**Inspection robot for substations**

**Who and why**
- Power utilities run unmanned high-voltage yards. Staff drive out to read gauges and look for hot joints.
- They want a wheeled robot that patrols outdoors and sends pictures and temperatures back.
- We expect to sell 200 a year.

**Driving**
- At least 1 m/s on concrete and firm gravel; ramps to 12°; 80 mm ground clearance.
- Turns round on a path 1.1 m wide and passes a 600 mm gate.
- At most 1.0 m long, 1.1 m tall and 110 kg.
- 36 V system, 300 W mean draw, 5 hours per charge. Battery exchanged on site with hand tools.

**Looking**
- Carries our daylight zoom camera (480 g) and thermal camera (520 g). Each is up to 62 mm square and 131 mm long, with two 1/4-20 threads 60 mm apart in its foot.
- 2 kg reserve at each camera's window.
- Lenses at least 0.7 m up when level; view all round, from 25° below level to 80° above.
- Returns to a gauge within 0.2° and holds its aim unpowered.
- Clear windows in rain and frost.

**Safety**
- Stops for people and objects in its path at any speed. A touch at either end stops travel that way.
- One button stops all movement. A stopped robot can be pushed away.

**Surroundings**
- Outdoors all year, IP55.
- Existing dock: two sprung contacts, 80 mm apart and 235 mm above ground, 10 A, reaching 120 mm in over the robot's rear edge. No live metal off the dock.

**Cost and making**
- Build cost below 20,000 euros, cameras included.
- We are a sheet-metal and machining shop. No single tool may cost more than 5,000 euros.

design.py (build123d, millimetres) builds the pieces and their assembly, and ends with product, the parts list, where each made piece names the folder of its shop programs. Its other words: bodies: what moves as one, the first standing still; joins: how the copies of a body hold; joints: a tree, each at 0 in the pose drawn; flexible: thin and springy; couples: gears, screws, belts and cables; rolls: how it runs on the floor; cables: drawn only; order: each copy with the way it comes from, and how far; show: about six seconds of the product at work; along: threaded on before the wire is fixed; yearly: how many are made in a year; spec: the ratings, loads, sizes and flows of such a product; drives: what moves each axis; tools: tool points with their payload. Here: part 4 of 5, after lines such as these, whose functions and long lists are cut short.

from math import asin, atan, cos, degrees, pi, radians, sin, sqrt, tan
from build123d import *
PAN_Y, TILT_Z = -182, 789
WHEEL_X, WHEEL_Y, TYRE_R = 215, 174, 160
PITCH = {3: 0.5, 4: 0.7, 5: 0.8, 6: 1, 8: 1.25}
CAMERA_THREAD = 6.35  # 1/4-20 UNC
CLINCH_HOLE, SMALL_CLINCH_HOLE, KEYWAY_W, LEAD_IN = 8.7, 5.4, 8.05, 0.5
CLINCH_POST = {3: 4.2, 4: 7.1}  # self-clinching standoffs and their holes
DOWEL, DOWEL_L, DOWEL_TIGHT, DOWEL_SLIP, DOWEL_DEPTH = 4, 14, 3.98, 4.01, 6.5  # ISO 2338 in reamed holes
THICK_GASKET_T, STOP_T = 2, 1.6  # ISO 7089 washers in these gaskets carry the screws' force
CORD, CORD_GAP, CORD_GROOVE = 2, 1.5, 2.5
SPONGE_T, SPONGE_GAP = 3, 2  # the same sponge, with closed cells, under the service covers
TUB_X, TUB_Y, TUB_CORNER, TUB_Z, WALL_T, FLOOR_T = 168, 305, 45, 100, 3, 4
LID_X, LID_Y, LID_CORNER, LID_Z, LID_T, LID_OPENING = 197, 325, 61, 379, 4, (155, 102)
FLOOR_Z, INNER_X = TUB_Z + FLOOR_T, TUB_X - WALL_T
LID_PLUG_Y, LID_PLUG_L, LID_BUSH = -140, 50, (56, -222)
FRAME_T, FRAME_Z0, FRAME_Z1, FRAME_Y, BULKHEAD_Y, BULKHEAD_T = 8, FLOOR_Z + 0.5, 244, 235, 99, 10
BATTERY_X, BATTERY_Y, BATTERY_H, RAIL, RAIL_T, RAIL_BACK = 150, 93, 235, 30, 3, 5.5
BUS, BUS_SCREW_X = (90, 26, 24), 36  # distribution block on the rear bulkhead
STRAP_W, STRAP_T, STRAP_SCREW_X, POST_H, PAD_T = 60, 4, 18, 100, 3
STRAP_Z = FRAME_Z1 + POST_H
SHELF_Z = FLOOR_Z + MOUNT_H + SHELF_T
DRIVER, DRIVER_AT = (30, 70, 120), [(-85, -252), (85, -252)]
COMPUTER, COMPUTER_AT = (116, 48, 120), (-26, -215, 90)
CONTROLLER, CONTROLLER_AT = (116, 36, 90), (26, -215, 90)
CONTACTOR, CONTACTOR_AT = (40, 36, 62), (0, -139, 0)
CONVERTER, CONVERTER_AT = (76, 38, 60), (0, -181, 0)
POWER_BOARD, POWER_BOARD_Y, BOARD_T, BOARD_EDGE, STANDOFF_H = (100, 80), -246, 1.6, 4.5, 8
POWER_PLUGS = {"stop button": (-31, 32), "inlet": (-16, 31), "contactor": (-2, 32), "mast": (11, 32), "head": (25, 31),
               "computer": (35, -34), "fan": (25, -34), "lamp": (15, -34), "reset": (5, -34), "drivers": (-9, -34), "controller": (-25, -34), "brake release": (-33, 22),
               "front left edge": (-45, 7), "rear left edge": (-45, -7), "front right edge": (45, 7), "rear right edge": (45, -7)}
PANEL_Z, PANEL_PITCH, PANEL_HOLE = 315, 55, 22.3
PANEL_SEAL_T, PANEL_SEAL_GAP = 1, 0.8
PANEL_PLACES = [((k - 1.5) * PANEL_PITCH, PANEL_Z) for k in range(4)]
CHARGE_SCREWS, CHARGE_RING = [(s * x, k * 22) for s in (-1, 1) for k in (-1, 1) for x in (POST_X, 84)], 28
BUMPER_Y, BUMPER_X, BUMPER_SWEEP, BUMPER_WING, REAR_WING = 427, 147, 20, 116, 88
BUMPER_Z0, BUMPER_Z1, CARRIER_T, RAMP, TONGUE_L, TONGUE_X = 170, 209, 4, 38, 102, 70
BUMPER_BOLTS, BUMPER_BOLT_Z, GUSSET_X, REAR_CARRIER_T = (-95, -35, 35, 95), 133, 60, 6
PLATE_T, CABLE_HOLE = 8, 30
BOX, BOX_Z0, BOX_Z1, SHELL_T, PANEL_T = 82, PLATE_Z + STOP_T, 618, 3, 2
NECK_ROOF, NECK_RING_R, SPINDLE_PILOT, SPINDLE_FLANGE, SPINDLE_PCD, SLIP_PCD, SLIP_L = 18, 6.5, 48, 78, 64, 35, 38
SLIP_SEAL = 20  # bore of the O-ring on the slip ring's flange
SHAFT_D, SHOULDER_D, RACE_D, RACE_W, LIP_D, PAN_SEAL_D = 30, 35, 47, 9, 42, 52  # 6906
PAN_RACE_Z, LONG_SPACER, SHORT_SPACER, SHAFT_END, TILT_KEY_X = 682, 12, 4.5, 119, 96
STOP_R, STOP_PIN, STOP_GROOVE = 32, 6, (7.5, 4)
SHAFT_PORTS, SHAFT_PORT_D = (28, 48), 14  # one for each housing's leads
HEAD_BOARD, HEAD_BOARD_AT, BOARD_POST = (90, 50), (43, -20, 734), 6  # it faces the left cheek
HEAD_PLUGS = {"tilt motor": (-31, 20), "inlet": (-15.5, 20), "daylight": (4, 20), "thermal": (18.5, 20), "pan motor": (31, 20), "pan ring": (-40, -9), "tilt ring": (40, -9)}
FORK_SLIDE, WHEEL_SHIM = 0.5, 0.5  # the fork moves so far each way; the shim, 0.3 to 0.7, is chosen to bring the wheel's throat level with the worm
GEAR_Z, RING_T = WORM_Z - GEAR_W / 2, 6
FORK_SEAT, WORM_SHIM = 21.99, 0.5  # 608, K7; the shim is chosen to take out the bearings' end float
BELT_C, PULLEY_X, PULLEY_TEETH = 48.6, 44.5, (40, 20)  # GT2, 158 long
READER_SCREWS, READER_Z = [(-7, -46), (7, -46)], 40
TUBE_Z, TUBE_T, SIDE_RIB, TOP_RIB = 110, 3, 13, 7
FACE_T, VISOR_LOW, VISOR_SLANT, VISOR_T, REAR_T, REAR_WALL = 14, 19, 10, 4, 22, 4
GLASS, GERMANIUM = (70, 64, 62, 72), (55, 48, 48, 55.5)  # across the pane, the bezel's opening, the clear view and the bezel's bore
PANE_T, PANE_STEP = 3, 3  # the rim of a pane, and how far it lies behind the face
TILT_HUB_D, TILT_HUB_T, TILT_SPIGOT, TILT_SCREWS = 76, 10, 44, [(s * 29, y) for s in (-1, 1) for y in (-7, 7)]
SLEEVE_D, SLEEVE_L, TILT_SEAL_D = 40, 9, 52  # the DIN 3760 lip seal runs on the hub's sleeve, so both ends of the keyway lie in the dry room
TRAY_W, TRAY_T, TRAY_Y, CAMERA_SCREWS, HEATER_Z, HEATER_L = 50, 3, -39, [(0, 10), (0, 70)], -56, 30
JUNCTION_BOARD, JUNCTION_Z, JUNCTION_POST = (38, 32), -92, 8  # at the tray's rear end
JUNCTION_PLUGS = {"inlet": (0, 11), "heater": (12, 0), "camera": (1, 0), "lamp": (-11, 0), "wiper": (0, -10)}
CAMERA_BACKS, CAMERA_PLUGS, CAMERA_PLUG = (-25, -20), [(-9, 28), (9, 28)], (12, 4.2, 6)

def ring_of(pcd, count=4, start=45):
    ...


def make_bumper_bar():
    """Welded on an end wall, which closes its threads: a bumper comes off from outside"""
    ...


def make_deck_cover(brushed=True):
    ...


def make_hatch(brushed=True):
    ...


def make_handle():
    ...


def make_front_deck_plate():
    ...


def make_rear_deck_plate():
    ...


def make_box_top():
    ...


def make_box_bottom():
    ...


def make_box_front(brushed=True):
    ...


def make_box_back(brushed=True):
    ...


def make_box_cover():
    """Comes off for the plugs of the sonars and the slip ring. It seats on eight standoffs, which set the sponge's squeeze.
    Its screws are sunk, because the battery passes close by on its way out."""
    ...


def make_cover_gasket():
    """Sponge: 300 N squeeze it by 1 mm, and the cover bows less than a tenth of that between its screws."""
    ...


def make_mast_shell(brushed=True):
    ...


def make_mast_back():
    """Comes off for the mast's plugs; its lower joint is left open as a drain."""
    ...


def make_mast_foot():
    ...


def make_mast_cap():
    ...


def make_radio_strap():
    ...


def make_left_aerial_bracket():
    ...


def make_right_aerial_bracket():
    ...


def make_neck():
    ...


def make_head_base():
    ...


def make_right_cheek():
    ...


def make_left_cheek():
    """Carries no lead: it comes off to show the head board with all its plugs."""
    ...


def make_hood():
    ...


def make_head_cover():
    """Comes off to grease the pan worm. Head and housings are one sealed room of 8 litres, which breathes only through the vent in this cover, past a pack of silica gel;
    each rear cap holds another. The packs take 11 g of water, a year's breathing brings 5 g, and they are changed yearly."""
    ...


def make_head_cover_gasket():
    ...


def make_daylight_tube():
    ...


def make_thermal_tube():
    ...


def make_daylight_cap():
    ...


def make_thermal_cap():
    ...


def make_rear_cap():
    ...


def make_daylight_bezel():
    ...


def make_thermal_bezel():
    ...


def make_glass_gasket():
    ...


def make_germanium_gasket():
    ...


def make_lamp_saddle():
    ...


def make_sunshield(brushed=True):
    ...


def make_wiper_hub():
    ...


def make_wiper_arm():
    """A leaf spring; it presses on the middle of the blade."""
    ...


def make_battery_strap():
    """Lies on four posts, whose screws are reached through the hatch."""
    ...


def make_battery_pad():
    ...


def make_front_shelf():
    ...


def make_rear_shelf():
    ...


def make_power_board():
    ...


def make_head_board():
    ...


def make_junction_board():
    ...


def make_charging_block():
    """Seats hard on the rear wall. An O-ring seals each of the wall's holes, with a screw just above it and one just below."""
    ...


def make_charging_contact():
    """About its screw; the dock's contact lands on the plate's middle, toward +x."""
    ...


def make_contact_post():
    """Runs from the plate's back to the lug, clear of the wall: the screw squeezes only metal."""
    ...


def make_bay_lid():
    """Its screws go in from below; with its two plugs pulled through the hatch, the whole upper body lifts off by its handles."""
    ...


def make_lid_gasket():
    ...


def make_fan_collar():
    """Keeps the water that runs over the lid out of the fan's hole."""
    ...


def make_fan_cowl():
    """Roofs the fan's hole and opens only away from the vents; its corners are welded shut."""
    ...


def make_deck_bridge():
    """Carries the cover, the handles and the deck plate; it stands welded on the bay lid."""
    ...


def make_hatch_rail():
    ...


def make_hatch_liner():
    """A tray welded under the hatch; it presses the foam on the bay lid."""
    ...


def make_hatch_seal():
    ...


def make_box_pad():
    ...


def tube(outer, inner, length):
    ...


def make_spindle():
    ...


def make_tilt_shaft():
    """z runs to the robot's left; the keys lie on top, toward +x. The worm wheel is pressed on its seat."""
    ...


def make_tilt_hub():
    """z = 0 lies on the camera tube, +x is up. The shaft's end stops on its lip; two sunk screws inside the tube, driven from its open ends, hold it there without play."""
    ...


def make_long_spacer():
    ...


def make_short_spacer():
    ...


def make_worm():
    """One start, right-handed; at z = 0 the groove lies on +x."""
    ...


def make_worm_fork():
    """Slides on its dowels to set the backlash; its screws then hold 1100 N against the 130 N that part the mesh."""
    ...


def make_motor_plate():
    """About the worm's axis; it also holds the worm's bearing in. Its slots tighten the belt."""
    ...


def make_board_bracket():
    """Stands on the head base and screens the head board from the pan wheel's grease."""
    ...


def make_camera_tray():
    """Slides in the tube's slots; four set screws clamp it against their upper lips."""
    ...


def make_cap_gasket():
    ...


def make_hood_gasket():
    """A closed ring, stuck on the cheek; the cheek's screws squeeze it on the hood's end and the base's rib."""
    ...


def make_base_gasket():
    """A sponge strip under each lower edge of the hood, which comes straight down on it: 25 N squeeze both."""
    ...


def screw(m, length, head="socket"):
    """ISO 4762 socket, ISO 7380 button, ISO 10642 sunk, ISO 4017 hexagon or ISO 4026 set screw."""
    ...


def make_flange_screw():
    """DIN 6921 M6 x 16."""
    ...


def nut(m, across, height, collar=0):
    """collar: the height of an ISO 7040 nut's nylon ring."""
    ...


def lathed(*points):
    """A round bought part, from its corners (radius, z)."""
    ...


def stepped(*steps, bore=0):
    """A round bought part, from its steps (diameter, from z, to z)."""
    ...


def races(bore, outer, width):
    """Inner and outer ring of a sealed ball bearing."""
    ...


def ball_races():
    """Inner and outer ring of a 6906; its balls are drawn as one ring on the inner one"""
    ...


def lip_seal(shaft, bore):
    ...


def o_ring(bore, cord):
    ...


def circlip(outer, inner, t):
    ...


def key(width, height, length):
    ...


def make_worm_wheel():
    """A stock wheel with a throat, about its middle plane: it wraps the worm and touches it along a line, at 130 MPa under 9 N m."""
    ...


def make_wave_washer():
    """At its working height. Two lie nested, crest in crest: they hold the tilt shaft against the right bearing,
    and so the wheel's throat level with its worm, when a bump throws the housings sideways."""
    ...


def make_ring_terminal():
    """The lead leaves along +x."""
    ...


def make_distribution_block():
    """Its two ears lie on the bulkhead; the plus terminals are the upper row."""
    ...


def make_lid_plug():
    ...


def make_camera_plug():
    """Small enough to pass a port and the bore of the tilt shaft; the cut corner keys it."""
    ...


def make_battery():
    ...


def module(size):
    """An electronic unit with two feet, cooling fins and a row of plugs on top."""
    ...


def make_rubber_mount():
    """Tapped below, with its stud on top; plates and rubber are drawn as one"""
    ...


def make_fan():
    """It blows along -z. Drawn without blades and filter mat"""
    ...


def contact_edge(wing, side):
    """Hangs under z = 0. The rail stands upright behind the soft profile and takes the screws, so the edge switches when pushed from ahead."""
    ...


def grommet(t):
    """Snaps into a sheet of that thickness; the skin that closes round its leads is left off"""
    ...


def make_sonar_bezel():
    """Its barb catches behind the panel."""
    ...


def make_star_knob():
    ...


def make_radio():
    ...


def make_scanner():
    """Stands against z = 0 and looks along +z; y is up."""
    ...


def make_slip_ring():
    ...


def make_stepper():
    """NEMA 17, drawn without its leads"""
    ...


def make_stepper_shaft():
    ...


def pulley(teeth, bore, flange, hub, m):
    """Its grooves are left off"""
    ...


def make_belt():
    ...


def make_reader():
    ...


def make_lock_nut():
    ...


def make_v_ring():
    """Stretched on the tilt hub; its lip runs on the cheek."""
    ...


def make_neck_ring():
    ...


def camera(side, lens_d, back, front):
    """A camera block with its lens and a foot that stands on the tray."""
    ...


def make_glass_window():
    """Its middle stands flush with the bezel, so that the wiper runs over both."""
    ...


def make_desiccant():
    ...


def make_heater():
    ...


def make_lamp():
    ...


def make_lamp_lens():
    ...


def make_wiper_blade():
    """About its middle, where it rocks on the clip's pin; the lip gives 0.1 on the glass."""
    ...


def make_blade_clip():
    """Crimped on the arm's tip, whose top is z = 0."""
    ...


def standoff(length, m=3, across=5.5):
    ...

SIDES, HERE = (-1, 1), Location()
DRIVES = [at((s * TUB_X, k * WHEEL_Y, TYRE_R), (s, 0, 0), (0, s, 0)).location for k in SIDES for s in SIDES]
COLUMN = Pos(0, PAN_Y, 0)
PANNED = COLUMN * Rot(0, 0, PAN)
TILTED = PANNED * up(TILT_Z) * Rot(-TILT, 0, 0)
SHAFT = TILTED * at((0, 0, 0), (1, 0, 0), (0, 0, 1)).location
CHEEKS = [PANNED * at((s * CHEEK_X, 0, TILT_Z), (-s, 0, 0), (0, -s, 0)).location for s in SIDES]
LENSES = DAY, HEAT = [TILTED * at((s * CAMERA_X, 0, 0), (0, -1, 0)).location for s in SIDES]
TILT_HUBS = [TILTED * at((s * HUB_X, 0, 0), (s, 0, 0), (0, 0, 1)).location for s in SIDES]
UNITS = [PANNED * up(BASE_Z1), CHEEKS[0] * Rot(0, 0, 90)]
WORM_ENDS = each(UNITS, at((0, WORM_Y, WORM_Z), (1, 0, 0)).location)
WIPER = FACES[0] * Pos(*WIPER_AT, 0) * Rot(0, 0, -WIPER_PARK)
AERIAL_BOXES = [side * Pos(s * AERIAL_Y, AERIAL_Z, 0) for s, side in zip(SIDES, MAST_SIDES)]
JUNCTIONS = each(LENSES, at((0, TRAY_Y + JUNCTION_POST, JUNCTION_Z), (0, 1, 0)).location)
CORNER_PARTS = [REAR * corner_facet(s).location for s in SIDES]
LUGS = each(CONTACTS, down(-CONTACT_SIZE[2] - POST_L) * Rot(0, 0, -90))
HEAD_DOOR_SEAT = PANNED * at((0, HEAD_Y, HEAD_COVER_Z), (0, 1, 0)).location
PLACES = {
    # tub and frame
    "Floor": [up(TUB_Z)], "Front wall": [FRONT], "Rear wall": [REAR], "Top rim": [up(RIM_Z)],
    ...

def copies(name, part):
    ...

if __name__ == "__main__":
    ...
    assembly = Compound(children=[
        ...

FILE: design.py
        *copies("Bumper bar", make_bumper_bar()),  # Bumper bar
        *copies("Bumper bolt", screw(8, 16)),  # Bumper bolt
        *copies("Front left edge", contact_edge(BUMPER_WING, 1)),  # Front left edge
        *copies("Front right edge", contact_edge(BUMPER_WING, -1)),  # Front right edge
        *copies("Rear left edge", contact_edge(REAR_WING, -1)),  # Rear left edge
        *copies("Rear right edge", contact_edge(REAR_WING, 1)),  # Rear right edge
        *copies("Front plate bush", grommet(CARRIER_T)),  # Front plate bush
        *copies("Rear plate bush", grommet(REAR_CARRIER_T)),  # Rear plate bush
        *copies("Wall bush", grommet(WALL_T)),  # Wall bush
        *copies("Edge screw", screw(4, 10, "button")),  # Edge screw
        *copies("Marker lamp", stepped((16, -12, 0), (21, 0, 2), (16, 2, 4))),  # Marker lamp
        *copies("Battery", make_battery()),  # Battery
        *copies("Battery strap", make_battery_strap()),  # Battery strap
        *copies("Battery pad", make_battery_pad()),  # Battery pad
        *copies("Strap post", standoff(POST_H, 5, 8)),  # Strap post
        *copies("Strap screw", screw(5, 12)),  # Strap screw
        *copies("Rubber mount", make_rubber_mount()),  # Rubber mount
        *copies("Floor seal", tube(11, 6.7, 1)),  # Floor seal
        *copies("Floor screw", screw(6, 10, "button")),  # Floor screw
        *copies("Front shelf", make_front_shelf()),  # Front shelf
        *copies("Rear shelf", make_rear_shelf()),  # Rear shelf
        *copies("Shelf nut", nut(6, 10, 5.2, 1.8)),  # Shelf nut
        *copies("Servo driver", module(DRIVER)),  # Servo driver
        *copies("Computer", module(COMPUTER)),  # Computer
        *copies("Motion controller", module(CONTROLLER)),  # Motion controller
        *copies("Contactor", module(CONTACTOR)),  # Contactor
        *copies("Converter", module(CONVERTER)),  # Converter
        *copies("Distribution block", make_distribution_block()),  # Distribution block
        *copies("Distribution screw", screw(4, 10)),  # Distribution screw
        *copies("Module screw", screw(4, 10)),  # Module screw
        *copies("Power board", make_power_board()),  # Power board
        *copies("Head board", make_head_board()),  # Head board
        *copies("Board standoff", standoff(STANDOFF_H)),  # Board standoff
        *copies("Board screw", screw(3, 6)),  # Board screw
        *copies("Board bracket", make_board_bracket()),  # Board bracket
        *copies("Board bracket screw", screw(4, 8, "button")),  # Board bracket screw
        *copies("Bracket standoff", tube(CLINCH_POST[3], 3, BOARD_POST)),  # Bracket standoff
        *copies("Junction board", make_junction_board()),  # Junction board
        *copies("Tray standoff", tube(CLINCH_POST[3], 3, JUNCTION_POST)),  # Tray standoff
        *copies("Junction screw", screw(3, 6)),  # Junction screw
        *copies("Charging socket", stepped((18, -26, -14), (22, -14, 0), (30, 0, 4), (25, 4, 18))),  # Charging socket
        *copies("Main fuse", stepped((20, -45, -14), (22, -14, 0), (28, 0, 5), (22, 5, 18))),  # Main fuse
        *copies("Control fuse", stepped((20, -45, -14), (22, -14, 0), (28, 0, 5), (22, 5, 18))),  # Control fuse
        *copies("Key switch", stepped((20, -45, -14), (22, -14, 0), (30, 0, 9))),  # Key switch
        *copies("Reset button", stepped((20, -45, -14), (22, -14, 0), (29, 0, 7), (22, 7, 10))),  # Reset button
        *copies("Brake release", lathed((0, -45), (10, -45), (10, -14), (11, -14), (11, 0), (15, 0), (15, 12), (11.5, 12), (11.5, 9), (0, 9))),  # Brake release
        *copies("Panel seal", tube(28, 22.2, PANEL_SEAL_T)),  # Panel seal
        *copies("Panel nut", nut(22, 27, 5)),  # Panel nut
        *copies("Charging block", make_charging_block()),  # Charging block
        *copies("Block O-ring", o_ring(CHARGE_RING, CORD)),  # Block O-ring
        *copies("Charging contact", make_charging_contact()),  # Charging contact
        *copies("Contact screw", screw(6, 40, "sunk")),  # Contact screw
        *copies("Contact post", make_contact_post()),  # Contact post
        *copies("Contact lug", make_ring_terminal()),  # Contact lug
        *copies("Contact washer", tube(11.8, 6.1, STOP_T)),  # Contact washer
        *copies("Contact nut", nut(6, 10, 5.2, 1.8)),  # Contact nut
        *copies("Block screw", screw(4, 12)),  # Block screw
        *copies("Lid gasket", make_lid_gasket()),  # Lid gasket
        *copies("Bay lid", make_bay_lid()),  # Bay lid
        *copies("Deck bridge", make_deck_bridge()),  # Deck bridge
        *copies("Fan collar", make_fan_collar()),  # Fan collar
        *copies("Fan cowl", make_fan_cowl()),  # Fan cowl
        *copies("Lid washer", tube(12, 6.4, STOP_T)),  # Lid washer
        *copies("Lid nut", stepped((CLINCH_HOLE, -0.9, 0), (11, 0, 4), bore=6)),  # Lid nut
        *copies("Lid screw", make_flange_screw()),  # Lid screw
        *copies("Clinch nut", stepped((CLINCH_HOLE, -0.9, 0), (11, 0, 4), bore=6)),  # Clinch nut
        *copies("Fan", make_fan()),  # Fan
        *copies("Fan screw", screw(4, 35)),  # Fan screw
        *copies("Lid socket", stepped((25, -8, 0), (32, 0, 4), (23, 4, 18))),  # Lid socket
        *copies("Lid plug", make_lid_plug()),  # Lid plug
        *copies("Lid bush", grommet(LID_T)),  # Lid bush
        *copies("Deck bush", stepped((CABLE_HOLE + 0.8, -22, 0), (36, 0, 2), bore=24)),  # Deck bush
        *copies("Deck cover", make_deck_cover()),  # Deck cover
        *copies("End screw", screw(4, 6, "button")),  # End screw
        *copies("Side screw", screw(4, 6, "button")),  # Side screw
        *copies("Handle", make_handle()),  # Handle
        *copies("Handle screw", screw(6, 16, "button")),  # Handle screw
        *copies("Front deck plate", make_front_deck_plate()),  # Front deck plate
        *copies("Rear deck plate", make_rear_deck_plate()),  # Rear deck plate
        *copies("Deck plate screw", screw(6, 20, "sunk")),  # Deck plate screw
        *copies("Hatch rail", make_hatch_rail()),  # Hatch rail
        *copies("Hatch", make_hatch()),  # Hatch
        *copies("Hatch liner", make_hatch_liner()),  # Hatch liner
        *copies("Hatch seal", make_hatch_seal()),  # Hatch seal
        *copies("Star knob", make_star_knob()),  # Star knob
        *copies("Box bottom", make_box_bottom()),  # Box bottom
        *copies("Box top", make_box_top()),  # Box top
        *copies("Box front", make_box_front()),  # Box front
        *copies("Box back", make_box_back()),  # Box back
        *copies("Box cover", make_box_cover()),  # Box cover
        *copies("Cover gasket", make_cover_gasket()),  # Cover gasket
        *copies("Cover standoff", tube(CLINCH_POST[4], 4, PANEL_T + SPONGE_GAP)),  # Cover standoff
        *copies("Cover screw", screw(4, 8, "sunk")),  # Cover screw
        *copies("Box pad", make_box_pad()),  # Box pad
        *copies("Box washer", tube(12, 6.4, STOP_T)),  # Box washer
        *copies("Box screw", screw(6, 12)),  # Box screw
        *copies("Sonar bezel", make_sonar_bezel()),  # Sonar bezel
        *copies("Sonar head", stepped((16, -22, -0.5), (18, -0.5, 1.5))),  # Sonar head
        *copies("Mast shell", make_mast_shell()),  # Mast shell
        *copies("Mast back", make_mast_back()),  # Mast back
        *copies("Mast foot", make_mast_foot()),  # Mast foot
        *copies("Mast cap", make_mast_cap()),  # Mast cap
        *copies("Foot screw", screw(6, 16, "sunk")),  # Foot screw
        *copies("Mast screw", screw(4, 8, "button")),  # Mast screw
        *copies("Mast back nut", stepped((SMALL_CLINCH_HOLE, -0.9, 0), (7.9, 0, 2), bore=4)),  # Mast back nut
        *copies("Mast nut", stepped((SMALL_CLINCH_HOLE, -0.9, 0), (7.9, 0, 2), bore=4)),  # Mast nut
        *copies("Radio", make_radio()),  # Radio
        *copies("Radio strap", make_radio_strap()),  # Radio strap
        *copies("Radio screw", screw(4, 8, "button")),  # Radio screw
        *copies("Right aerial bracket", make_right_aerial_bracket()),  # Right aerial bracket
        *copies("Left aerial bracket", make_left_aerial_bracket()),  # Left aerial bracket
        *copies("Aerial", stepped((12, -8, 0), (20, 0, 8), (12, 8, 22), (7, 22, 45), (3, 45, 200), (5, 200, 208))),  # Aerial
        *copies("Aerial nut", nut(12, 15, 3)),  # Aerial nut
        *copies("Bracket screw", screw(4, 8, "button")),  # Bracket screw
        *copies("Scanner", make_scanner()),  # Scanner
        *copies("Scanner optics", lathed((0, 0), (36, 0), (36, 8), (29, 12), (33, 58), (0, 58))),  # Scanner optics
        *copies("Scanner screw", screw(5, 10)),  # Scanner screw
        *copies("Stop button", stepped((21, -47, -13), (22, -13, 0), (29.5, 0, 11), (18, 11, 20))),  # Stop button
        *copies("Stop button head", lathed((0, 20), (20, 20), (20, 33), (14, 39), (0, 39))),  # Stop button head
        *copies("Status lamp", stepped((16, -20, 0), (19, 0, 2), (14, 2, 5))),  # Status lamp
        *copies("Microphone", stepped((16, -24, 0), (22, 0, 12))),  # Microphone
        *copies("Lamp nut", nut(16, 19, 3)),  # Lamp nut
        *copies("Neck", make_neck()),  # Neck
        *copies("Neck screw", screw(6, 16)),  # Neck screw
        *copies("Port screw", screw(4, 6, "button")),  # Port screw
        *copies("Spindle", make_spindle()),  # Spindle
        *copies("Spindle screw", screw(5, 16, "sunk")),  # Spindle screw
        *copies("Neck O-ring", make_neck_ring()),  # Neck O-ring
        *copies("Spindle O-ring", o_ring(SPINDLE_PILOT, CORD)),  # Spindle O-ring
        *copies("Slip ring", make_slip_ring()),  # Slip ring
        *copies("Slip ring rotor", stepped((14, -20.05, -6.05), (8, -6.05, 9))),  # Slip ring rotor
        *copies("Slip ring O-ring", o_ring(SLIP_SEAL, CORD)),  # Slip ring O-ring
        *copies("Slip ring screw", screw(3, 6)),  # Slip ring screw
        *copies("Head base", make_head_base()),  # Head base
        *copies("Pan seal", lip_seal(SHOULDER_D, PAN_SEAL_D)),  # Pan seal
        *copies("Pan circlip", circlip(49.5, 42, 1.75)),  # Pan circlip
        *copies("Head bearing outer", ball_races()[1]),  # Head bearing outer
        *copies("Head bearing inner", ball_races()[0]),  # Head bearing inner
        *copies("Long spacer", make_long_spacer()),  # Long spacer
        *copies("Short spacer", make_short_spacer()),  # Short spacer
        *copies("Wheel shim", tube(42, SHAFT_D + 0.1, WHEEL_SHIM)),  # Wheel shim
        *copies("Lock nut", make_lock_nut()),  # Lock nut
        *copies("Wave washer", make_wave_washer()),  # Wave washer
        *copies("Worm wheel", make_worm_wheel()),  # Worm wheel
        *copies("Wheel key", key(8, 7, 14)),  # Wheel key
        *copies("Encoder ring", tube(51, SHAFT_D + 0.1, RING_T)),  # Encoder ring
        *copies("Worm fork", make_worm_fork()),  # Worm fork
        *copies("Fork screw", screw(4, 14)),  # Fork screw
        *copies("Fork dowel", stepped((DOWEL, 0, DOWEL_L))),  # Fork dowel
        *copies("Worm", make_worm()),  # Worm
        *copies("Worm bearing inner", races(8, 22, 7)[0]),  # Worm bearing inner
        *copies("Worm bearing outer", races(8, 22, 7)[1]),  # Worm bearing outer
        *copies("Worm shim", tube(21.9, 16, WORM_SHIM)),  # Worm shim
        *copies("Motor plate", make_motor_plate()),  # Motor plate
        *copies("Motor plate screw", screw(4, 12, "button")),  # Motor plate screw
        *copies("Stepper", make_stepper()),  # Stepper
        *copies("Stepper shaft", make_stepper_shaft()),  # Stepper shaft
        *copies("Stepper screw", screw(3, 6)),  # Stepper screw
        *copies("Worm pulley", pulley(PULLEY_TEETH[0], 8, 28, 18, 4)),  # Worm pulley
        *copies("Motor pulley", pulley(PULLEY_TEETH[1], 5, 16, 16, 3)),  # Motor pulley
        *copies("Belt", make_belt()),  # Belt
        *copies("Worm pulley screw", screw(4, 5, "set")),  # Worm pulley screw
        *copies("Motor pulley screw", screw(3, 5, "set")),  # Motor pulley screw
        *copies("Encoder reader", make_reader()),  # Encoder reader
        *copies("Reader post", standoff(READER_Z)),  # Reader post
        *copies("Reader screw", screw(3, 12)),  # Reader screw
        *copies("Right cheek", make_right_cheek()),  # Right cheek
        *copies("Left cheek", make_left_cheek()),  # Left cheek
        *copies("Hood", make_hood()),  # Hood
        *copies("Tilt seal", lip_seal(SLEEVE_D, TILT_SEAL_D)),  # Tilt seal
        *copies("Base gasket", make_base_gasket()),  # Base gasket
        *copies("Hood gasket", make_hood_gasket()),  # Hood gasket
        *copies("Cheek screw", screw(5, 25, "sunk")),  # Cheek screw
        *copies("Cheek dowel", stepped((DOWEL, 0, DOWEL_L))),  # Cheek dowel
        *copies("Hood screw", screw(4, 20, "sunk")),  # Hood screw
        *copies("Head cover", make_head_cover()),  # Head cover
        *copies("Head cover gasket", make_head_cover_gasket()),  # Head cover gasket
        *copies("Head cover nut", stepped((SMALL_CLINCH_HOLE, -0.9, 0), (7.9, 0, 2), bore=4)),  # Head cover nut
        *copies("Head cover screw", screw(4, 25)),  # Head cover screw
        *copies("Head vent", stepped((12, -9, 0), (16, 0, 5))),  # Head vent
        *copies("Desiccant", make_desiccant()),  # Desiccant
        *copies("Purge screw", screw(4, 6, "button")),  # Purge screw
        *copies("Tilt shaft", make_tilt_shaft()),  # Tilt shaft
        *copies("Tilt key", key(8, 7, 18)),  # Tilt key
        *copies("Tilt hub", make_tilt_hub()),  # Tilt hub
        *copies("Tilt hub screw", screw(5, 16, "sunk")),  # Tilt hub screw
        *copies("Shaft screw", screw(4, 12, "sunk")),  # Shaft screw
        *copies("Stop pin", stepped((STOP_PIN, 0, 14))),  # Stop pin
        *copies("V-ring", make_v_ring()),  # V-ring
        *copies("Hub O-ring", o_ring(TILT_SPIGOT - 2 * CORD_GAP, CORD)),  # Hub O-ring
        *copies("Daylight tube", make_daylight_tube()),  # Daylight tube
        *copies("Thermal tube", make_thermal_tube()),  # Thermal tube
        *copies("Daylight cap", make_daylight_cap()),  # Daylight cap
        *copies("Thermal cap", make_thermal_cap()),  # Thermal cap
        *copies("Rear cap", make_rear_cap()),  # Rear cap
        *copies("Cap gasket", make_cap_gasket()),  # Cap gasket
        *copies("Front cap screw", screw(4, 20)),  # Front cap screw
        *copies("Rear cap screw", screw(4, 25)),  # Rear cap screw
        *copies("Daylight bezel", make_daylight_bezel()),  # Daylight bezel
        *copies("Thermal bezel", make_thermal_bezel()),  # Thermal bezel
        *copies("Glass gasket", make_glass_gasket()),  # Glass gasket
        *copies("Germanium gasket", make_germanium_gasket()),  # Germanium gasket
        *copies("Bezel screw", screw(3, 10)),  # Bezel screw
        *copies("Glass window", make_glass_window()),  # Glass window
        *copies("Germanium window", stepped((GERMANIUM[0], 0, PANE_T))),  # Germanium window
        *copies("Camera tray", make_camera_tray()),  # Camera tray
        *copies("Tray screw", screw(4, 12, "set")),  # Tray screw
        *copies("Zoom camera", camera(60, 54, CAMERA_BACKS[0], 70)),  # Zoom camera
        *copies("Thermal camera", camera(62, 46, CAMERA_BACKS[1], 60)),  # Thermal camera
        *copies("Camera plug", make_camera_plug()),  # Camera plug
        *copies("Heater", make_heater()),  # Heater
        *copies("Camera screw", screw(CAMERA_THREAD, 9.5, "button")),  # Camera screw
        *copies("Heater screw", screw(4, 8, "button")),  # Heater screw
        *copies("Lamp saddle", make_lamp_saddle()),  # Lamp saddle
        *copies("Spot lamp", make_lamp()),  # Spot lamp
        *copies("Spot lamp lens", make_lamp_lens()),  # Spot lamp lens
        *copies("Lamp screw", screw(4, 20)),  # Lamp screw
        *copies("Lead bush", stepped((10, -TOP_RIB, 0), (13, 0, 3), bore=5)),  # Lead bush
        *copies("Sunshield", make_sunshield()),  # Sunshield
        *copies("Shield washer", tube(9, 4.3, 0.8)),  # Shield washer
        *copies("Shield screw", screw(4, 8, "button")),  # Shield screw
        *copies("Wiper motor", stepped((16, -FACE_T - 46, -FACE_T), (8, -FACE_T, 0), bore=4.1)),  # Wiper motor
        *copies("Wiper shaft", stepped((4, -FACE_T - 20, 8))),  # Wiper shaft
        *copies("Wiper hub", make_wiper_hub()),  # Wiper hub
        *copies("Wiper arm", make_wiper_arm()),  # Wiper arm
        *copies("Arm screw", screw(3, 6, "button")),  # Arm screw
        *copies("Blade clip", make_blade_clip()),  # Blade clip
        *copies("Wiper blade", make_wiper_blade()),  # Wiper blade
        *copies("Wiper screw", screw(3, 4, "set")),  # Wiper screw
    ])


# ======== The product ========

SHEET, BILLET, PROFILE = "aluminium 5052-H32", "aluminium 6061-T6", "aluminium 6063-T6"
BLACK, BLUE, WHITE = "#17181b paint", "#4a78c4 paint", "#d9ddd0 paint"


def made(folder, material, finish):
    return {"folder": folder, "material": material, "finish": finish}


def standard(name, finish=None):
    """Screws and nuts are A2 stainless. Where no nut locks itself, a thread locker holds and seals the thread (in plastics, a grade made for them)."""
    return {"bought": name, **({"finish": finish or "stainless steel"} if finish or name.startswith("ISO") else {})}


def unit(name, material, finish, grams, threads=None, **more):
    return {"bought": name, "material": material, "finish": finish, "grams": grams, **({"threads": threads} if threads else {}), **more}


def tap(d, points, z0, z1, male=False, pitch=None):
    return [{"male": male, "d": d, "pitch": pitch or PITCH[d], "from": [x, y, z0], "to": [x, y, z1]} for x, y in points]


def hub_taps(d, bore, hub):
    return [{"male": False, "d": d, "pitch": PITCH[d], "from": [x * hub / 2, y * hub / 2, 12.5], "to": [x * bore / 2, y * bore / 2, 12.5]} for x, y in ((1, 0), (0, 1))]


def tray_taps(d, points, depth, pitch=None):
    return [{"male": False, "d": d, "pitch": pitch or PITCH[d], "from": [x, TRAY_Y + TRAY_T, z], "to": [x, TRAY_Y + TRAY_T + depth, z]} for x, z in points]


def spot(frame, x=0, y=0, z=0):
    return [round(v, 3) for v in (frame * Pos(x, y, z)).position]


def heading(frame, way=(0, 0, 1)):
    return [round(v, 5) for v in (frame * Pos(*way)).position - frame.position]


def named(names, part=None, of=1):
    """The copies of these pieces; or, with each piece's copies dealt into `of` equal lots, those of one lot."""
    out = []
    for name in names.split(", "):
        lot = len(PLACES[name]) // of
        out += [f"{name}-{k + 1}" for k in (range(len(PLACES[name])) if part is None else range(part * lot, (part + 1) * lot))]
    return out


def put(which, way=(0, 0, 1), travel=40, frame=None):
    """Steps for these copies; each comes from `way` in its own frame, or in the given one."""
    steps = {}
    for copy in named(which) if isinstance(which, str) else which:
        name, _, k = copy.rpartition("-")
        steps.setdefault(tuple(heading(frame or PLACES[name][int(k) - 1], way)), []).append(copy)
    return [{"put": names, "from": list(direction), "travel": travel} for direction, names in steps.items()]


def group(name, first, *steps):
    return [{"group": name, "steps": [{"put": first}, *[s for some in steps for s in some]]}]


def fit(name, frame=HERE, way=(0, 0, 1), travel=60):
    return [{"put": ["@" + name], "from": heading(frame, way), "travel": travel}]


def bearing(kind, k, frame, way, travel=30):
    return put([f"{kind} bearing outer-{k}", f"{kind} bearing inner-{k}"], way, travel, frame)


UP, DOWN, PLUS_X, MINUS_X, PLUS_Y, MINUS_Y = (0, 0, 1), (0, 0, -1), (1, 0, 0), (-1, 0, 0), (0, 1, 0), (0, -1, 0)
WHEEL_NAMES = ["front right wheel", "front left wheel", "rear right wheel", "rear left wheel"]

def drive_steps(k):
    f, mine, name = DRIVES[k], lambda names: named(names, k, 4), WHEEL_NAMES[k] + " bearing"
    return [*group(name, mine("Bearing housing"), bearing("Axle", 2 * k + 1, f, DOWN, 70), put(mine("Axle spacer"), DOWN, 60), bearing("Axle", 2 * k + 2, f, DOWN),
                   put(mine("Housing circlip")), put(mine("Axle seal"), DOWN), put(mine("Axle"), UP, 110), put(mine("Axle circlip"), UP, 45),
                   put(mine("Reducer key, Hub key"), UP, 10), put(mine("Housing O-ring"), DOWN, 75)),
            *fit(name, f, UP, 80), *put(mine("Housing screw")),
            {"put": mine("Gear motor, Gear motor output"), "path": [heading(f, (0, 0, -36)), [0, 0, 260]]}, *put(mine("Reducer screw"), UP, 65)]


def wheel_steps(k):
    """A wheel comes off whole by its axle nut, the only thing that turns from outside. The rim's nuts are welded on, and the heads of its bolts
    lie behind the hub: they are reached only with the wheel off, and are undone with the tyre flat."""
    f, mine = DRIVES[k], lambda names: named(names, k, 4)
    outer, inner = mine("Rim half")
    return [*group(WHEEL_NAMES[k] + " rim", [outer], put(mine("Rim nut"))),
            *group(WHEEL_NAMES[k], mine("Wheel hub"), put([inner], DOWN), put(mine("Tyre"), UP, 80), fit(WHEEL_NAMES[k] + " rim", f, UP, 50), put(mine("Wheel bolt")),
                   put(mine("Tyre valve"), UP, 8)),  # the valve belongs to the tube and comes through from inside
            *fit(WHEEL_NAMES[k], f, UP, 90), *put(mine("Axle washer")), *put(mine("Axle nut"))]


def side_steps(k):
    mine, name = lambda names: named(names, k, 2), ("left", "right")[k] + " side plate"
    return [*group(name, mine("Side plate"), put(mine("Frame cleat"), MINUS_X), put(mine("Frame screw"))), *fit(name, travel=280)]


def bridge_steps(k):
    name, clinch = ("front", "rear")[k] + " bridge", named("Clinch nut")
    return [*group(name, named("Deck bridge", k, 2), put(clinch[4 * k:4 * k + 4] + clinch[8 + 4 * k:12 + 4 * k], UP, 10)), *fit(name, travel=100)]


def worm_steps(k):
    """Worm in its fork, motor on its plate; both are built aside. The fork is slid in until a dial shows the backlash at the wheel's tightest tooth,
    and screwed down; for this a jig holds the tilt shaft's free end."""
    mine, f, name = lambda names: named(names, k, 2), WORM_ENDS[k], ("pan", "tilt")[k]
    return [*group(name + " worm", mine("Worm fork"), bearing("Worm", 2 * k + 1, f, UP, 80), put(mine("Worm"), UP, 80), bearing("Worm", 2 * k + 2, f, UP, 35),
                   put(mine("Worm shim"), UP, 35), put(mine("Motor plate")), put(mine("Motor plate screw")), put(mine("Stepper, Stepper shaft"), DOWN, 30), put(mine("Stepper screw"))),
            *fit(name + " worm", UNITS[k], PLUS_Y), *put(mine("Fork dowel, Fork screw"), UP, 100), *put(mine("Worm pulley"), UP, 18),
            *put(mine("Worm pulley screw"), UP, 8), *put(mine("Motor pulley"), UP, 18), *put(mine("Motor pulley screw"), UP, 8),
            {"put": mine("Belt"), "in_place": "wound"},  # the endless belt slides on together with the motor pulley
            *put(mine("Reader post")), *put(mine("Encoder reader")), *put(mine("Reader screw"))]


def camera_steps(k):
    """The tube goes on open, over the leads that hang from the shaft, and the wiper's lead is passed back along the camera as the front cap goes on.
    All are plugged in through the open rear end before its cap closes it."""
    mine, f, name = lambda names: named(names, k, 2), LENSES[k], ("daylight", "thermal")[k]
    own = lambda piece: [f"{name.capitalize()} {piece}-1"]
    (front, rear), pane = mine("Cap gasket"), ("Glass", "Germanium")[k]
    wiper = [put("Wiper motor, Wiper shaft", DOWN), put("Wiper hub"), put("Wiper screw", UP, 6),
             group("wiper arm", ["Wiper arm-1"], put("Blade clip, Wiper blade", PLUS_Y, 10, PLACES["Blade clip"][0])), fit("wiper arm", WIPER), put("Arm screw")]
    lamp = [put("Lamp saddle", PLUS_Y), put("Spot lamp, Spot lamp lens", PLUS_Y), put("Lamp screw", UP, 25), put("Lead bush")]
    hub = group(name + " hub", mine("Tilt hub"), put(mine("Stop pin"), DOWN), put(mine("Hub O-ring")), put(mine("V-ring"), DOWN))
    shield = [put("Shield washer"), put("Sunshield", PLUS_Y, 80), put("Shield screw")]
    return [*group(name + " tray", mine("Camera tray"), put(mine("Tray standoff"), DOWN), put([("Zoom camera-1", "Thermal camera-1")[k], *mine("Heater")], PLUS_Y), put(mine("Camera screw, Heater screw")),
                   put(mine("Junction board")), put(mine("Junction screw"))),
            *group(name + " back", mine("Rear cap"), put([f"Desiccant-{k + 1}"])),
            *group(name + " front", own("cap"), put([pane + " gasket-1"]), put(pane + " window"), put([pane + " gasket-2"]), put(own("bezel")), put(mine("Bezel screw")), *(wiper, [])[k]),
            *group(name + " housing", own("tube"), *(lamp, [])[k], hub, fit(name + " hub", TILT_HUBS[k], DOWN), put(mine("Tilt hub screw")), *([], shield)[k]),
            *fit(name + " housing", TILT_HUBS[k]), *put(mine("Shaft screw"), UP, 120), *fit(name + " tray", f, UP, 240), *put(mine("Tray screw"), UP, 16),
            *put([front]), *fit(name + " front", f, UP, 70), *put(mine("Front cap screw")), *put(mine("Camera plug"), DOWN, 100),
            *put([rear], DOWN), *fit(name + " back", f, DOWN), *put(mine("Rear cap screw"))]


board_screws, bushes = named("Board screw"), named("Wall bush")
panel_nuts = named("Panel nut")
ORDER = [
    {"put": ["Floor-1"]}, *put("Front wall, Rear wall", MINUS_Y, 350), *put("Battery rail", PLUS_Y, 300), *put("Top rim"), *put("Bumper bar"),
    *side_steps(0), *side_steps(1), *put("Breather, Floor drain"), *put("Breather nut, Drain nut"),
    *group("front bumper", ["Bumper shell-1"], put("Bumper rib", PLUS_Y), put("Front bumper plate", DOWN), put("Bumper gusset", PLUS_Y, 120), put("Front plate bush", UP, 10), put(bushes[6:], UP, 8),
           put("Marker lamp"), put(named("Lamp nut", 1, 2), UP, 12)), *fit("front bumper", way=MINUS_Y),
    *put("Rear bumper plate", MINUS_Y), *put("Rear plate bush"), *put(bushes[:4], UP, 8), *put("Bumper bolt"),
    *put("Front left edge, Front right edge, Rear left edge, Rear right edge", DOWN, 30), *put("Edge screw"),
    *group("charging block", ["Charging block-1"], put("Contact post", DOWN), put("Block O-ring", DOWN)), *fit("charging block", way=PLUS_Y), *put("Block screw"),
    *[step for k in range(4) for step in drive_steps(k)], *put("Bulkhead", UP, 280), *put("Lap washer"), *put("Lap screw"),
    *put("Rubber mount"), *put("Floor seal", DOWN), *put("Floor screw"),
    *group("front shelf", ["Front shelf-1"], put(named("Servo driver", 0, 2) + named("Computer, Motion controller")), put(named("Module screw", 0, 2), UP, 130)),
    *group("rear shelf", ["Rear shelf-1"], put(named("Servo driver", 1, 2) + named("Contactor, Converter")), put(named("Module screw", 1, 2), UP, 130),
           put("Board standoff"), put("Power board"), put(board_screws[:4])),
    *fit("front shelf", travel=270), *fit("rear shelf", travel=270), *put("Shelf nut"),
    *put("Charging contact"), *put("Contact screw", UP, 45), *put("Contact lug", UP, 20), *put("Contact washer", UP, 20), *put("Contact nut", UP, 20),
    *put("Panel seal"), *put("Key switch, Main fuse, Control fuse, Charging socket, Reset button, Brake release", UP, 50), *put(panel_nuts[:4] + panel_nuts[5:], UP, 45),
    *put("Strap post"), *put("Distribution block"), *put("Distribution screw"),
    *group("deck frame", ["Bay lid-1"], put("Lid nut"), put("Fan collar, Hatch rail"), put("Fan cowl"), bridge_steps(0), bridge_steps(1), put("Lid socket"), put("Lid bush", UP, 10),
           put("Fan", DOWN, frame=HERE), put("Fan screw")),
    *put("Lid gasket"), *put("Lid washer"), *fit("deck frame"),
    *[{"put": named("Lid screw", k, 2), "path": [[0, 0, -25], [s * 200, 0, 0]]} for k, s in enumerate(SIDES)],
    *put("Deck cover", UP, 100), *put("End screw, Side screw"), *put("Handle"), *put("Handle screw"),
    # The lid's plugs are reached through the empty battery bay
    *[{"put": named("Lid plug", k, 2), "path": [[0, 0, -20], [40, 0, 0], [0, s * LID_PLUG_Y, 0], [0, 0, 200]]} for k, s in enumerate(SIDES)],
    *put("Battery", UP, 280), *group("strap", ["Battery strap-1"], put("Battery pad", DOWN)),
    {"put": ["@strap"], "turn": {"at": [0, 0, STRAP_Z], "axis": [0, 0, 1], "angle": 90}, "from": [0, 0, 1], "travel": 60},
    *[{"put": named("Strap screw")[k::2], "path": [[0, 0, 14], [0, -s * 10, 0], [0, 0, 40]]} for k, s in enumerate(SIDES)],
    *[step for k in range(4) for step in wheel_steps(k)],
    *put("Front deck plate"), *put(named("Deck plate screw", 0, 2)),
    *group("sensor box", ["Box top-1"], put(named("Clinch nut")[16:]), put("Box front", MINUS_Y, 170), put("Box bottom", DOWN),
           group("box back", ["Box back-1"], put("Cover standoff", DOWN)), fit("box back", way=PLUS_Y), put("Sonar bezel, Sonar head")),
    *put("Box pad"), *put("Box washer"), *fit("sensor box"), *put("Box screw", UP, 160), *put(["Deck bush-1"], UP, 180),
    # The neck is screwed down while it is bare, and the head is built up on it
    *group("neck", ["Neck-1"], put("Neck O-ring", DOWN), put("Spindle O-ring"), put("Spindle"), put("Spindle screw"), put("Slip ring O-ring", DOWN, 50),
           put("Slip ring, Slip ring rotor", DOWN, 50), put("Slip ring screw"), put("Port screw")),
    *fit("neck"), *put("Neck screw", UP, 120), *put("Cover gasket"), *put("Box cover"), *put("Cover screw"),
    *group("head base", ["Head base-1"], bearing("Head", 2, COLUMN, DOWN, 50), put(["Long spacer-1"], DOWN), bearing("Head", 1, COLUMN, DOWN), put("Pan circlip"), put("Pan seal", DOWN),
           put("Cheek dowel", DOWN, 20), put("Base gasket")),
    *fit("head base", travel=90), *put(["Short spacer-1"]), *put(["Wheel shim-1"]), *put(["Wheel key-1"], UP, 10), *put(["Worm wheel-1"]), *put(["Encoder ring-1"]), *put("Lock nut"), *worm_steps(0),
    *group("board bracket", ["Board bracket-1"], put("Bracket standoff", DOWN)), *fit("board bracket", travel=110), *put("Board bracket screw", UP, 80),
    *put("Head board"), *put(board_screws[4:]),
    # The tilt shaft is pressed into the right bearing against a sleeve, which backs its inner ring through the empty seal seat; the seal follows, and passes clear of the shaft
    *group("tilt drive", ["Right cheek-1"], bearing("Head", 3, CHEEKS[0], UP), put(["Hood gasket-1"]),
           group("tilt shaft", ["Tilt shaft-1"], put(["Encoder ring-2"], DOWN, 100), put(["Wheel key-2"]), put(["Worm wheel-2"], DOWN, 95), put(["Wheel shim-2"], DOWN, 80),
                 put(["Short spacer-2"], DOWN, 80), put(["Long spacer-2"], DOWN, 80), bearing("Head", 4, SHAFT, UP, 60)),
           fit("tilt shaft", SHAFT), put(["Tilt seal-1"], DOWN, 50), worm_steps(1)),
    *group("left cheek", ["Left cheek-1"], put(["Tilt seal-2"], DOWN), put(["Wave washer-1"]), put(["Wave washer-2"]), put(["Hood gasket-2"])),
    # Slip ring and pan drive are plugged in the open. The hood comes down and the right cheek closes on it; the leads of the tilt drive and the housings
    # are then plugged through the hood's open left end, which the board's sockets face from 17 mm inside. The left cheek closes last
    *group("hood", ["Hood-1"], put("Head cover nut", UP, 10)), *fit("hood", travel=200),
    *fit("tilt drive", CHEEKS[0], DOWN, 220), *fit("left cheek", CHEEKS[1], DOWN), *put("Cheek screw, Hood screw"), *put("Tilt key"),
    *camera_steps(0), *camera_steps(1),
    *group("head cover", ["Head cover-1"], put("Head vent"), put(["Desiccant-3"]), put("Head cover gasket", DOWN)), *fit("head cover", HEAD_DOOR_SEAT), *put("Head cover screw"), *put("Purge screw"),
    *group("mast back", ["Mast back-1"], put("Mast back nut", UP, 10), put("Scanner, Scanner optics", PLUS_Y, 40, HERE), put("Scanner screw"), put("Stop button, Stop button head, Microphone", UP, 50),
           put([panel_nuts[4], "Lamp nut-2"], UP, 50)),
    *group("mast", ["Mast shell-1"], put("Mast nut", UP, 10), put("Mast foot", DOWN), put("Mast cap"), put("Status lamp"), put(bushes[4:6], UP, 8), put(["Lamp nut-1"]), put("Rear deck plate", DOWN), put("Foot screw"),
           put(["Deck bush-2"], UP, 25),
           put("Radio"), put("Radio strap", UP, 50), put("Radio screw"), fit("mast back", way=PLUS_Y), put("Mast screw")),
    *fit("mast"), *put(named("Deck plate screw", 1, 2)),
    *[step for k, side in enumerate(("Right", "Left")) for step in (
        *group(side + " aerial", [side + " aerial bracket-1"], put(named("Aerial", k, 2)), put(named("Aerial nut", k, 2))), *fit(side + " aerial", AERIAL_BOXES[k]))],
    *put("Bracket screw"),
    *group("hatch", ["Hatch-1"], put("Hatch liner", DOWN), put("Hatch seal", DOWN)), {"put": ["@hatch"], "path": [[0, 0, 40], [450, 0, 0]]}, *put("Star knob"),
]

CAMERA_PIECES = ("Tilt shaft, Tilt key, Tilt hub, Tilt hub screw, Shaft screw, Stop pin, V-ring, Hub O-ring, Daylight tube, Thermal tube, Daylight cap, Thermal cap, Rear cap, Cap gasket, "
                 "Front cap screw, Rear cap screw, Daylight bezel, Thermal bezel, Glass gasket, Germanium gasket, Bezel screw, Glass window, Germanium window, Camera tray, Tray screw, Zoom camera, Camera plug, "
                 "Thermal camera, Heater, Camera screw, Heater screw, Lamp saddle, Spot lamp, Spot lamp lens, Lamp screw, Lead bush, Sunshield, Shield washer, Shield screw, Wiper motor, "
                 "Junction board, Junction screw, Tray standoff, Purge screw")
HEAD_PIECES = ("Head base, Pan seal, Pan circlip, Head bearing outer, Slip ring rotor, Worm fork, Fork screw, Worm bearing outer, Motor plate, Motor plate screw, Stepper, Stepper screw, "
               "Belt, Encoder reader, Reader post, Reader screw, Right cheek, Left cheek, Hood, Tilt seal, Cheek screw, Hood screw, Hood gasket, Base gasket, Head board, "
               "Fork dowel, Worm shim, Cheek dowel, Wave washer, Board bracket, Board bracket screw, Bracket standoff, Head cover, Head cover gasket, Head cover nut, Head cover screw, Head vent")
WHEEL_PIECES = "Axle, Axle bearing inner, Axle spacer, Axle circlip, Reducer key, Hub key, Gear motor output, Wheel hub, Axle washer, Axle nut, Rim half, Tyre, Tyre valve, Rim nut, Wheel bolt"
BODIES = {
    "chassis": ["Floor-1"],
    **{name: named(WHEEL_PIECES, k, 4) for k, name in enumerate(WHEEL_NAMES)},
    "head": named(HEAD_PIECES) + board_screws[4:] + ["Desiccant-3"],
    "cameras": named(CAMERA_PIECES) + named("Head bearing inner, Long spacer, Short spacer, Wheel shim, Worm wheel, Wheel key, Encoder ring", 1, 2) + named("Desiccant")[:2],
    **{f"{name} worm": named("Worm, Worm bearing inner, Worm pulley, Worm pulley screw", k, 2) for k, name in enumerate(("pan", "tilt"))},
    **{f"{name} rotor": named("Stepper shaft, Motor pulley, Motor pulley screw", k, 2) for k, name in enumerate(("pan", "tilt"))},
    "wiper": named("Wiper shaft, Wiper hub, Wiper screw, Wiper arm, Arm screw, Blade clip, Wiper blade"),
}


def joined(how, first, second):
    """Each copy of the first with its share of the second."""
    a, b = (named(x) if isinstance(x, str) else x for x in (first, second))
    count = max(len(a), len(b))
    return [[a[k * len(a) // count], b[k * len(b) // count], how] for k in range(count)]


JOINS = [
    # TIG seams, ground flush where they show
    *joined("weld", "Floor", "Front wall, Rear wall, Battery rail"), *joined("weld", "Top rim", "Front wall, Rear wall"), *joined("weld", "Front wall", "Rear wall"),
    *joined("weld", "Front wall, Rear wall", "Bumper bar"), *joined("weld", "Front bumper plate", "Bumper shell, Bumper gusset"), *joined("weld", "Bumper shell", "Bumper rib"),
    *joined("weld", "Bay lid", "Deck bridge, Fan collar, Fan cowl, Hatch rail"), *joined("weld", "Hatch", "Hatch liner"),
    *joined("weld", "Box front", "Box top, Box bottom"), *joined("weld", "Box back", "Box top, Box bottom"), *joined("weld", "Mast shell", "Mast foot, Mast cap"),
    # Projection welds, made before the rim is coated
    *joined("weld", named("Rim half")[::2], "Rim nut"),
    # Self-clinching nuts and standoffs
    *joined("press", "Deck bridge", named("Clinch nut")[:8]), *joined("press", "Deck bridge", named("Clinch nut")[8:16]), *joined("press", "Box top", named("Clinch nut")[16:]),
    *joined("press", "Bay lid", "Lid nut"), *joined("press", "Mast shell", "Mast nut"), *joined("press", "Mast back", "Mast back nut"), *joined("press", "Box back", "Cover standoff"),
    *joined("press", "Hood", "Head cover nut"), *joined("press", "Board bracket", "Bracket standoff"), *joined("press", "Camera tray", "Tray standoff"),
    # Seals, pins and bushes with an oversize
    *joined("press", "Bearing housing", "Axle seal"), *joined("press", "Head base", "Pan seal"), *joined("press", "Right cheek, Left cheek", "Tilt seal"),
    *joined("press", "Tilt hub", "Stop pin"), *joined("press", "Tilt hub", "V-ring"), *joined("press", "Box bottom, Mast foot", "Deck bush"), *joined("press", "Daylight tube", "Lead bush"),
    *joined("press", named("Rim half")[::2], "Tyre valve"),  # the valve is vulcanised to the tube
    *joined("press", "Head base, Right cheek", "Fork dowel"), *joined("press", "Head base", "Cheek dowel"), *joined("press", "Charging block", "Contact post"),
    *joined("press", "Tilt shaft", ["Worm wheel-2"]), *joined("press", "Zoom camera, Thermal camera", "Camera plug"), *joined("crimp", "Wiper arm", "Blade clip"),
    # Bearing seats
    *joined("press", "Tilt shaft", named("Head bearing inner", 1, 2)),  # a push fit against the shaft's shoulders
    *joined("press", "Axle", "Axle bearing inner"), *joined("press", "Right cheek", ["Head bearing outer-3"]),
    *joined("press", "Head base", named("Head bearing outer", 0, 2)), *joined("press", "Worm", "Worm bearing inner"), *joined("press", "Worm fork", "Worm bearing outer"),
    *joined("snap", "Box front", "Sonar bezel"), *joined("snap", "Front wall, Rear wall, Mast shell", bushes[:6]), *joined("snap", "Bumper gusset", bushes[6:]),
    *joined("snap", "Front bumper plate", "Front plate bush"), *joined("snap", "Rear bumper plate", "Rear plate bush"), *joined("snap", "Bay lid", "Lid bush"),
    # Retaining compound under the rings, adhesive backs on the desiccant packs, the foam and the hood's gaskets
    *joined("glue", "Spindle, Tilt shaft", "Encoder ring"),
    *joined("glue", "Rear cap, Head cover", "Desiccant"), *joined("glue", "Right cheek, Left cheek", "Hood gasket"),
    *joined("glue", "Battery strap", "Battery pad"), *joined("glue", "Hatch liner", "Hatch seal"), *joined("glue", "Head base", "Base gasket"),
]


def hinge(name, base, frame, way=UP, span=None, moves=None):
    return {"name": name, "type": "hinge", "on": base, "moves": moves or name, "at": spot(frame), "axis": heading(frame, way), **({"range": span} if span else {})}


def cable(d, finish, *runs):
    """runs: (body, frame, points); each point takes its direction from its neighbours."""
    marks = [(body, Vector(spot(frame, *p))) for body, frame, points in runs for p in points]
    toward = lambda k: (marks[min(k + 1, len(marks) - 1)][1] - marks[k][1]).normalized() if k < len(marks) - 1 else Vector()
    ways = [((toward(k - 1) if k else Vector()) + toward(k)).normalized() for k in range(len(marks))]
    return {"d": d, "finish": finish, "through": [[body, list(p), [round(v, 4) for v in w]] for (body, p), w in zip(marks, ways)]}


def lead(d, finish, *points):
    return cable(d, finish, ("chassis", HERE, points))


def forward(side, lane):
    """From the rear bay to the front one, between battery and wall, so that the battery lifts out."""
    x, half = (BATTERY_X + INNER_X) / 2, [(62, 126), (100, 121), (141, 115)]
    half += [(x, 86), (x, 70)]
    return [(side * x, y, 262 + 15 * lane) for x, y in half + [(x, -y) for x, y in half[::-1]]]


def plugged(end, k):
    """Up into the plug under the lid, at the front (-1) or the rear (1)."""
    x, y = ring_of(11, 7)[k]
    return [(x, y - end * LID_PLUG_Y, LID_Z - LID_T - LID_PLUG_L - drop) for drop in (16, 0)]


def socketed(end, k):
    """Out of the lid's socket."""
    x, y = ring_of(11, 7)[k]
    return [(x, y - end * LID_PLUG_Y, LID_Z + rise) for rise in (4, 18)]


def rising(end, k):
    """From the lid's socket through the deck above it."""
    x, y = ring_of(13, 7)[k]
    return socketed(end, k) + [(x, y - end * PAN_Y, z) for z in (438, 455, 485)]


def power_plug(name):
    return spot(PLACES["Power board"][0], *POWER_PLUGS[name], 15)


def head_plug(name):
    """In the head's own frame."""
    return spot(PANNED.inverse() * PLACES["Head board"][0], *HEAD_PLUGS[name], 9)


def junction_plug(name):
    """Down into a socket of a junction board, in its housing's frame."""
    return [spot(DAY.inverse() * JUNCTIONS[0], *JUNCTION_PLUGS[name], rise) for rise in (20, 6)]


def in_head(d, finish, plug, *points):
    """From a socket of the head board."""
    return cable(d, finish, ("head", PANNED, [head_plug(plug), *points]))


def to_housing(k, lane, finish, start, end):
    """From the head, in a slack loop over the tilt shaft, through a port and the bore into the daylight (0) or the thermal (1) housing."""
    s, port = SIDES[k], SHAFT_PORTS[k]
    loop = [(44 + 3 * s + 3 * lane, -36, z) for z in (778, 808)]
    bore = [(42 + 5 * s + 2 * lane, -14, 36), (port, 2 * lane, 21), (port + 4 * s, 2 * lane, 6), (port + 18 * s, 2 * lane, 0), (s * (SHAFT_END - 10), 2 * lane, 0), (s * (SHAFT_END + 1), 2 * lane + 3, 0)]
    return cable(3, finish, ("head", PANNED, start + loop), ("cameras", TILTED, bore), ("cameras", LENSES[k], end))


RED, POWER, DATA = "red plastic", "black rubber", "grey plastic"
DRIVER_TOP, COMPUTER_TOP, CONTROLLER_TOP, CONTACTOR_TOP, CONVERTER_TOP = (SHELF_Z + size[2] for size in (DRIVER, COMPUTER, CONTROLLER, CONTACTOR, CONVERTER))
SOCKET_X, MAIN_X, CONTROL_X, KEY_X = (-x for x, _ in PANEL_PLACES)
BUS_Y, BUS_PLUS, BUS_MINUS = BULKHEAD_Y + 7 + BUS[1], FRAME_Z1 + BUS[2] - 6, FRAME_Z1 + 6
POLES = ((RED, BUS_PLUS, 0, 5), (POWER, BUS_MINUS, -0.6, -5))  # colour, row of the block, lane, terminal on the driver
# Rails. The 36 V leads are single cores, red for plus and black for return: 6 mm2 (6 across, 55 A) and 4 mm2 (5 across, 42 A), so the 30 A main fuse guards them all.
# The other leads have two cores or more and a keyed plug at each end; all are sleeved and tied every 100
#   36 V battery, 26 A, 52 A for seconds: main fuse, contactor, distribution block; the return runs from that block to the battery
#   36 V drives, 6.5 A each, 13 A at the peak: a red and a black core from the block to each of four servo drivers; one hybrid cable from each driver feeds its motor, brake and encoder
#   36 V charge, 10 A: the socket and the dock plates each have a one-way port of the battery to themselves, so the plates are dead off the dock, also with the socket in use
#   36 V control, 6 A: control fuse, key switch, converter, return to the block. Ahead of the key switch, the brake release opens all four brakes for as long as it is held, to push the robot;
#        its other two contacts break both channels of the stop circuit, so nothing drives or resets while it is pressed or stuck
#   24 V, 7 A: converter to the power board's self-resetting fuses, then computer, motion controller, rear fan, mast (scanner, radio) and head
#   24 V stop circuit: each of the stop button's two contacts holds two force-guided relays; they latch out until the reset button is pressed with all four, and the contactor, seen open.
#        Each channel has its own core to one of the drivers' two safe-torque-off inputs, and its own contact in the contactor's coil: either cuts the drives, and the brakes close.
#        The head's motor rail and the status lamp follow behind diodes, so no short in the upper body feeds back; the controller reads that rail, and if it outlives a stop, halts the head and reports it
#   24 V contact edges: the front pair is wired to all drivers' forward limit inputs, the rear pair to their reverse ones, with no software between.
#        A touch stops that way and leaves the other free to back off. Near anything that sonars or scanner see, and at the dock, it creeps at 0.05 m/s:
#        2 mm to switch, 0.5 of delay and 1.3 to stop, of the front edge's 5. At full speed the edges only report a blow
#   24 V head, 1.8 A on two rings a side: head board, heaters, spot lamp; its 12 V regulator feeds the cameras (0.9 A of 2), its 5 V one the controller, encoder rings and wiper sensor.
#        One lead runs to each housing's junction board, where camera (12 V), heater (24 V), lamp and wiper each have a socket that no other's plug fits
#   24 V head motors, 1.5 A on a ring of its own: two stepper drivers (1.2 A rms of their 2; off at rest) and the wiper's bridge
#   Signals: CAN from the motion controller to the drivers, with both safe-torque-off channels, both limits and the brake release on further cores of that cable;
#        the controller feeds and reads sonars, marker lamps and front fan, the computer its microphone; encoder rings and wiper sensor to the head board; RS-485 and Ethernet to the computer
#   All that goes to the upper body passes one of the lid's two plugs
CABLES = [
    lead(6, RED, (82, 76, 350), (76, 104, 349), (40, 130, 338), (34, 200, 322), (MAIN_X, 236, PANEL_Z), (MAIN_X, 260, PANEL_Z)),  # battery to main fuse
    lead(6, RED, (MAIN_X, 268, PANEL_Z - 10), (22, 252, 280), (12, 185, 240), (12, 146, 218), (12, 139, CONTACTOR_TOP)),  # main fuse to contactor
    lead(6, RED, (-12, 134, CONTACTOR_TOP), (-12, 132, 210), (-12, 122, 228), (-12, 120, FRAME_Z1)),  # contactor to distribution block
    lead(6, POWER, (98, 76, 350), (94, 106, 346), (64, 112, 324), (39, 112, 292), (36, 113, FRAME_Z1 + BUS[2])),  # battery return, from the distribution block
    *[lead(5, colour, (s * 20, BUS_Y - 4, z), (s * 21, 155, z), (s * 36, 205, z + 16), (s * 60, 226 + pin, 284), (s * 84, 234 + pin, 272), (s * 85, 234 + pin, DRIVER_TOP))
      for colour, z, _, pin in POLES for s in SIDES],  # rear drivers, plus and return
    *[lead(5, colour, (s * BUS[0] / 2, BUS_Y - 8, z), *forward(s, lane), (s * 44, -150, z + 14), (s * 42, -195, z + 24), (s * 60, -226 - pin, 286), (s * 84, -234 - pin, 272), (s * 85, -234 - pin, DRIVER_TOP))
      for colour, z, lane, pin in POLES for s in SIDES],  # front drivers, plus and return
    *[lead(5, RED, (a - 10, 272, PANEL_Z), ((a + b) / 2, 272, PANEL_Z), (b + 10, 272, PANEL_Z)) for a, b in ((MAIN_X, CONTROL_X), (CONTROL_X, KEY_X))],  # on to control fuse and key switch
    lead(4, RED, (KEY_X, 260, PANEL_Z), (-72, 234, 302), (-32, 192, 245), (-22, 176, 214), (-22, 174, CONVERTER_TOP)),  # key switch to converter
    lead(4, POWER, (30, 122, FRAME_Z1), (30, 128, 228), (30, 166, 212), (30, 172, CONVERTER_TOP)),  # converter's return
    lead(3, RED, (KEY_X - 10, 268, PANEL_Z), (-104, 268, PANEL_Z), spot(CORNER_PARTS[1], -10, 0, -38)),  # feed of the brake release
    lead(3, RED, spot(CORNER_PARTS[1], z=-45), spot(CORNER_PARTS[1], 0, -6, -56), (-95, 256, 280), (-93, 266, DRIVER_TOP)),  # brake release to the drivers
    lead(4, POWER, spot(CORNER_PARTS[1], 0, 4, -45), spot(CORNER_PARTS[1], 0, 2, -58), (-72, 222, 296), (-20, 226, 250), (22, 225, 214), (33, 224, 186), power_plug("brake release")),  # and into the stop circuit
    lead(3, POWER, spot(CORNER_PARTS[0], z=-45), spot(CORNER_PARTS[0], 0, -6, -58), (62, 246, 296), (10, 262, 240), (-4, 278, 185), power_plug("reset")),  # reset button
    lead(7, RED, (SOCKET_X, 279, PANEL_Z), (76, 248, 320), (48, 208, 340), (46, 140, 350), (45, 100, 356), (50, 72, 353), (70, 62, 350)),  # charging socket, 2 x 1.5 mm2
    *[lead(4, colour, spot(lug, 26.5, 0, 2.8), spot(lug, 38, 0, 5), (k * 55 - 2, 268, 292), (k * 52 - 2, 215, 322 + 12 * k), (24 + 12 * k, 168, 345), (32 + 5 * k, 108, 358), (38 + 5 * k, 60, 354), (70, 45 + 6 * k, 350))
      for k, colour, lug in ((1, RED, LUGS[0]), (0, POWER, LUGS[1]))],  # dock plates, 2.5 mm2
    *[lead(8, "orange plastic", (s * 85, k * 256, DRIVER_TOP), (s * 78, k * 252, 284), (s * 42, k * 228, 299), (s * 18, k * 200, 309), (s * 28, k * 176, 319), (s * 55, k * WHEEL_Y, 320)) for k in SIDES for s in SIDES],  # motors
    *[lead(5, DATA, (26, -268, CONTROLLER_TOP), (26 + s * 8, -272, 264), (s * 60, -273, 281), (s * 84, -273, 270), (s * 85, -273, DRIVER_TOP)) for s in SIDES],  # CAN, front
    lead(5, DATA, (26, -168, CONTROLLER_TOP), (28, -158, 258), *forward(1, 1)[::-1], (40, 150, 280), (36, 205, 292), (55, 262, 282), (84, 273, 270), (85, 273, DRIVER_TOP)),  # CAN, rear
    lead(5, DATA, (82, 278, DRIVER_TOP), (70, 278, 275), (0, 262, 282), (-70, 270, 275), (-85, 273, DRIVER_TOP)),
    lead(4, DATA, power_plug("drivers"), (14, 276, 190), (52, 264, 255), (70, 264, 270), (78, 266, DRIVER_TOP)),  # both safe-torque-off channels and both limits
    lead(4, DATA, (-14, -240, COMPUTER_TOP), (-10, -240, 272), (14, -240, 269), (22, -240, 247), (22, -240, CONTROLLER_TOP)),  # computer to controller
    lead(6, POWER, (20, 180, CONVERTER_TOP), (20, 184, 211), (18, 203, 217), (17, 214, 198), power_plug("inlet")),  # converter to power board
    lead(4, POWER, power_plug("contactor"), (0, 212, 207), (-4, 175, 222), (-3, 149, 212), (-3, 146, CONTACTOR_TOP)),  # contactor's coil and mirror contact
    lead(4, POWER, power_plug("computer"), (-36, 262, 215), (-46, 190, 266), (-44, 148, 276), *forward(-1, 1), (-36, -150, 284), (-27, -180, 272), (-26, -185, COMPUTER_TOP)),  # computer
    lead(4, POWER, power_plug("controller"), (24, 264, 215), (12, 190, 278), (34, 148, 290), *forward(1, 2), (34, -150, 288), (26, -182, 262), (26, -190, CONTROLLER_TOP)),  # motion controller
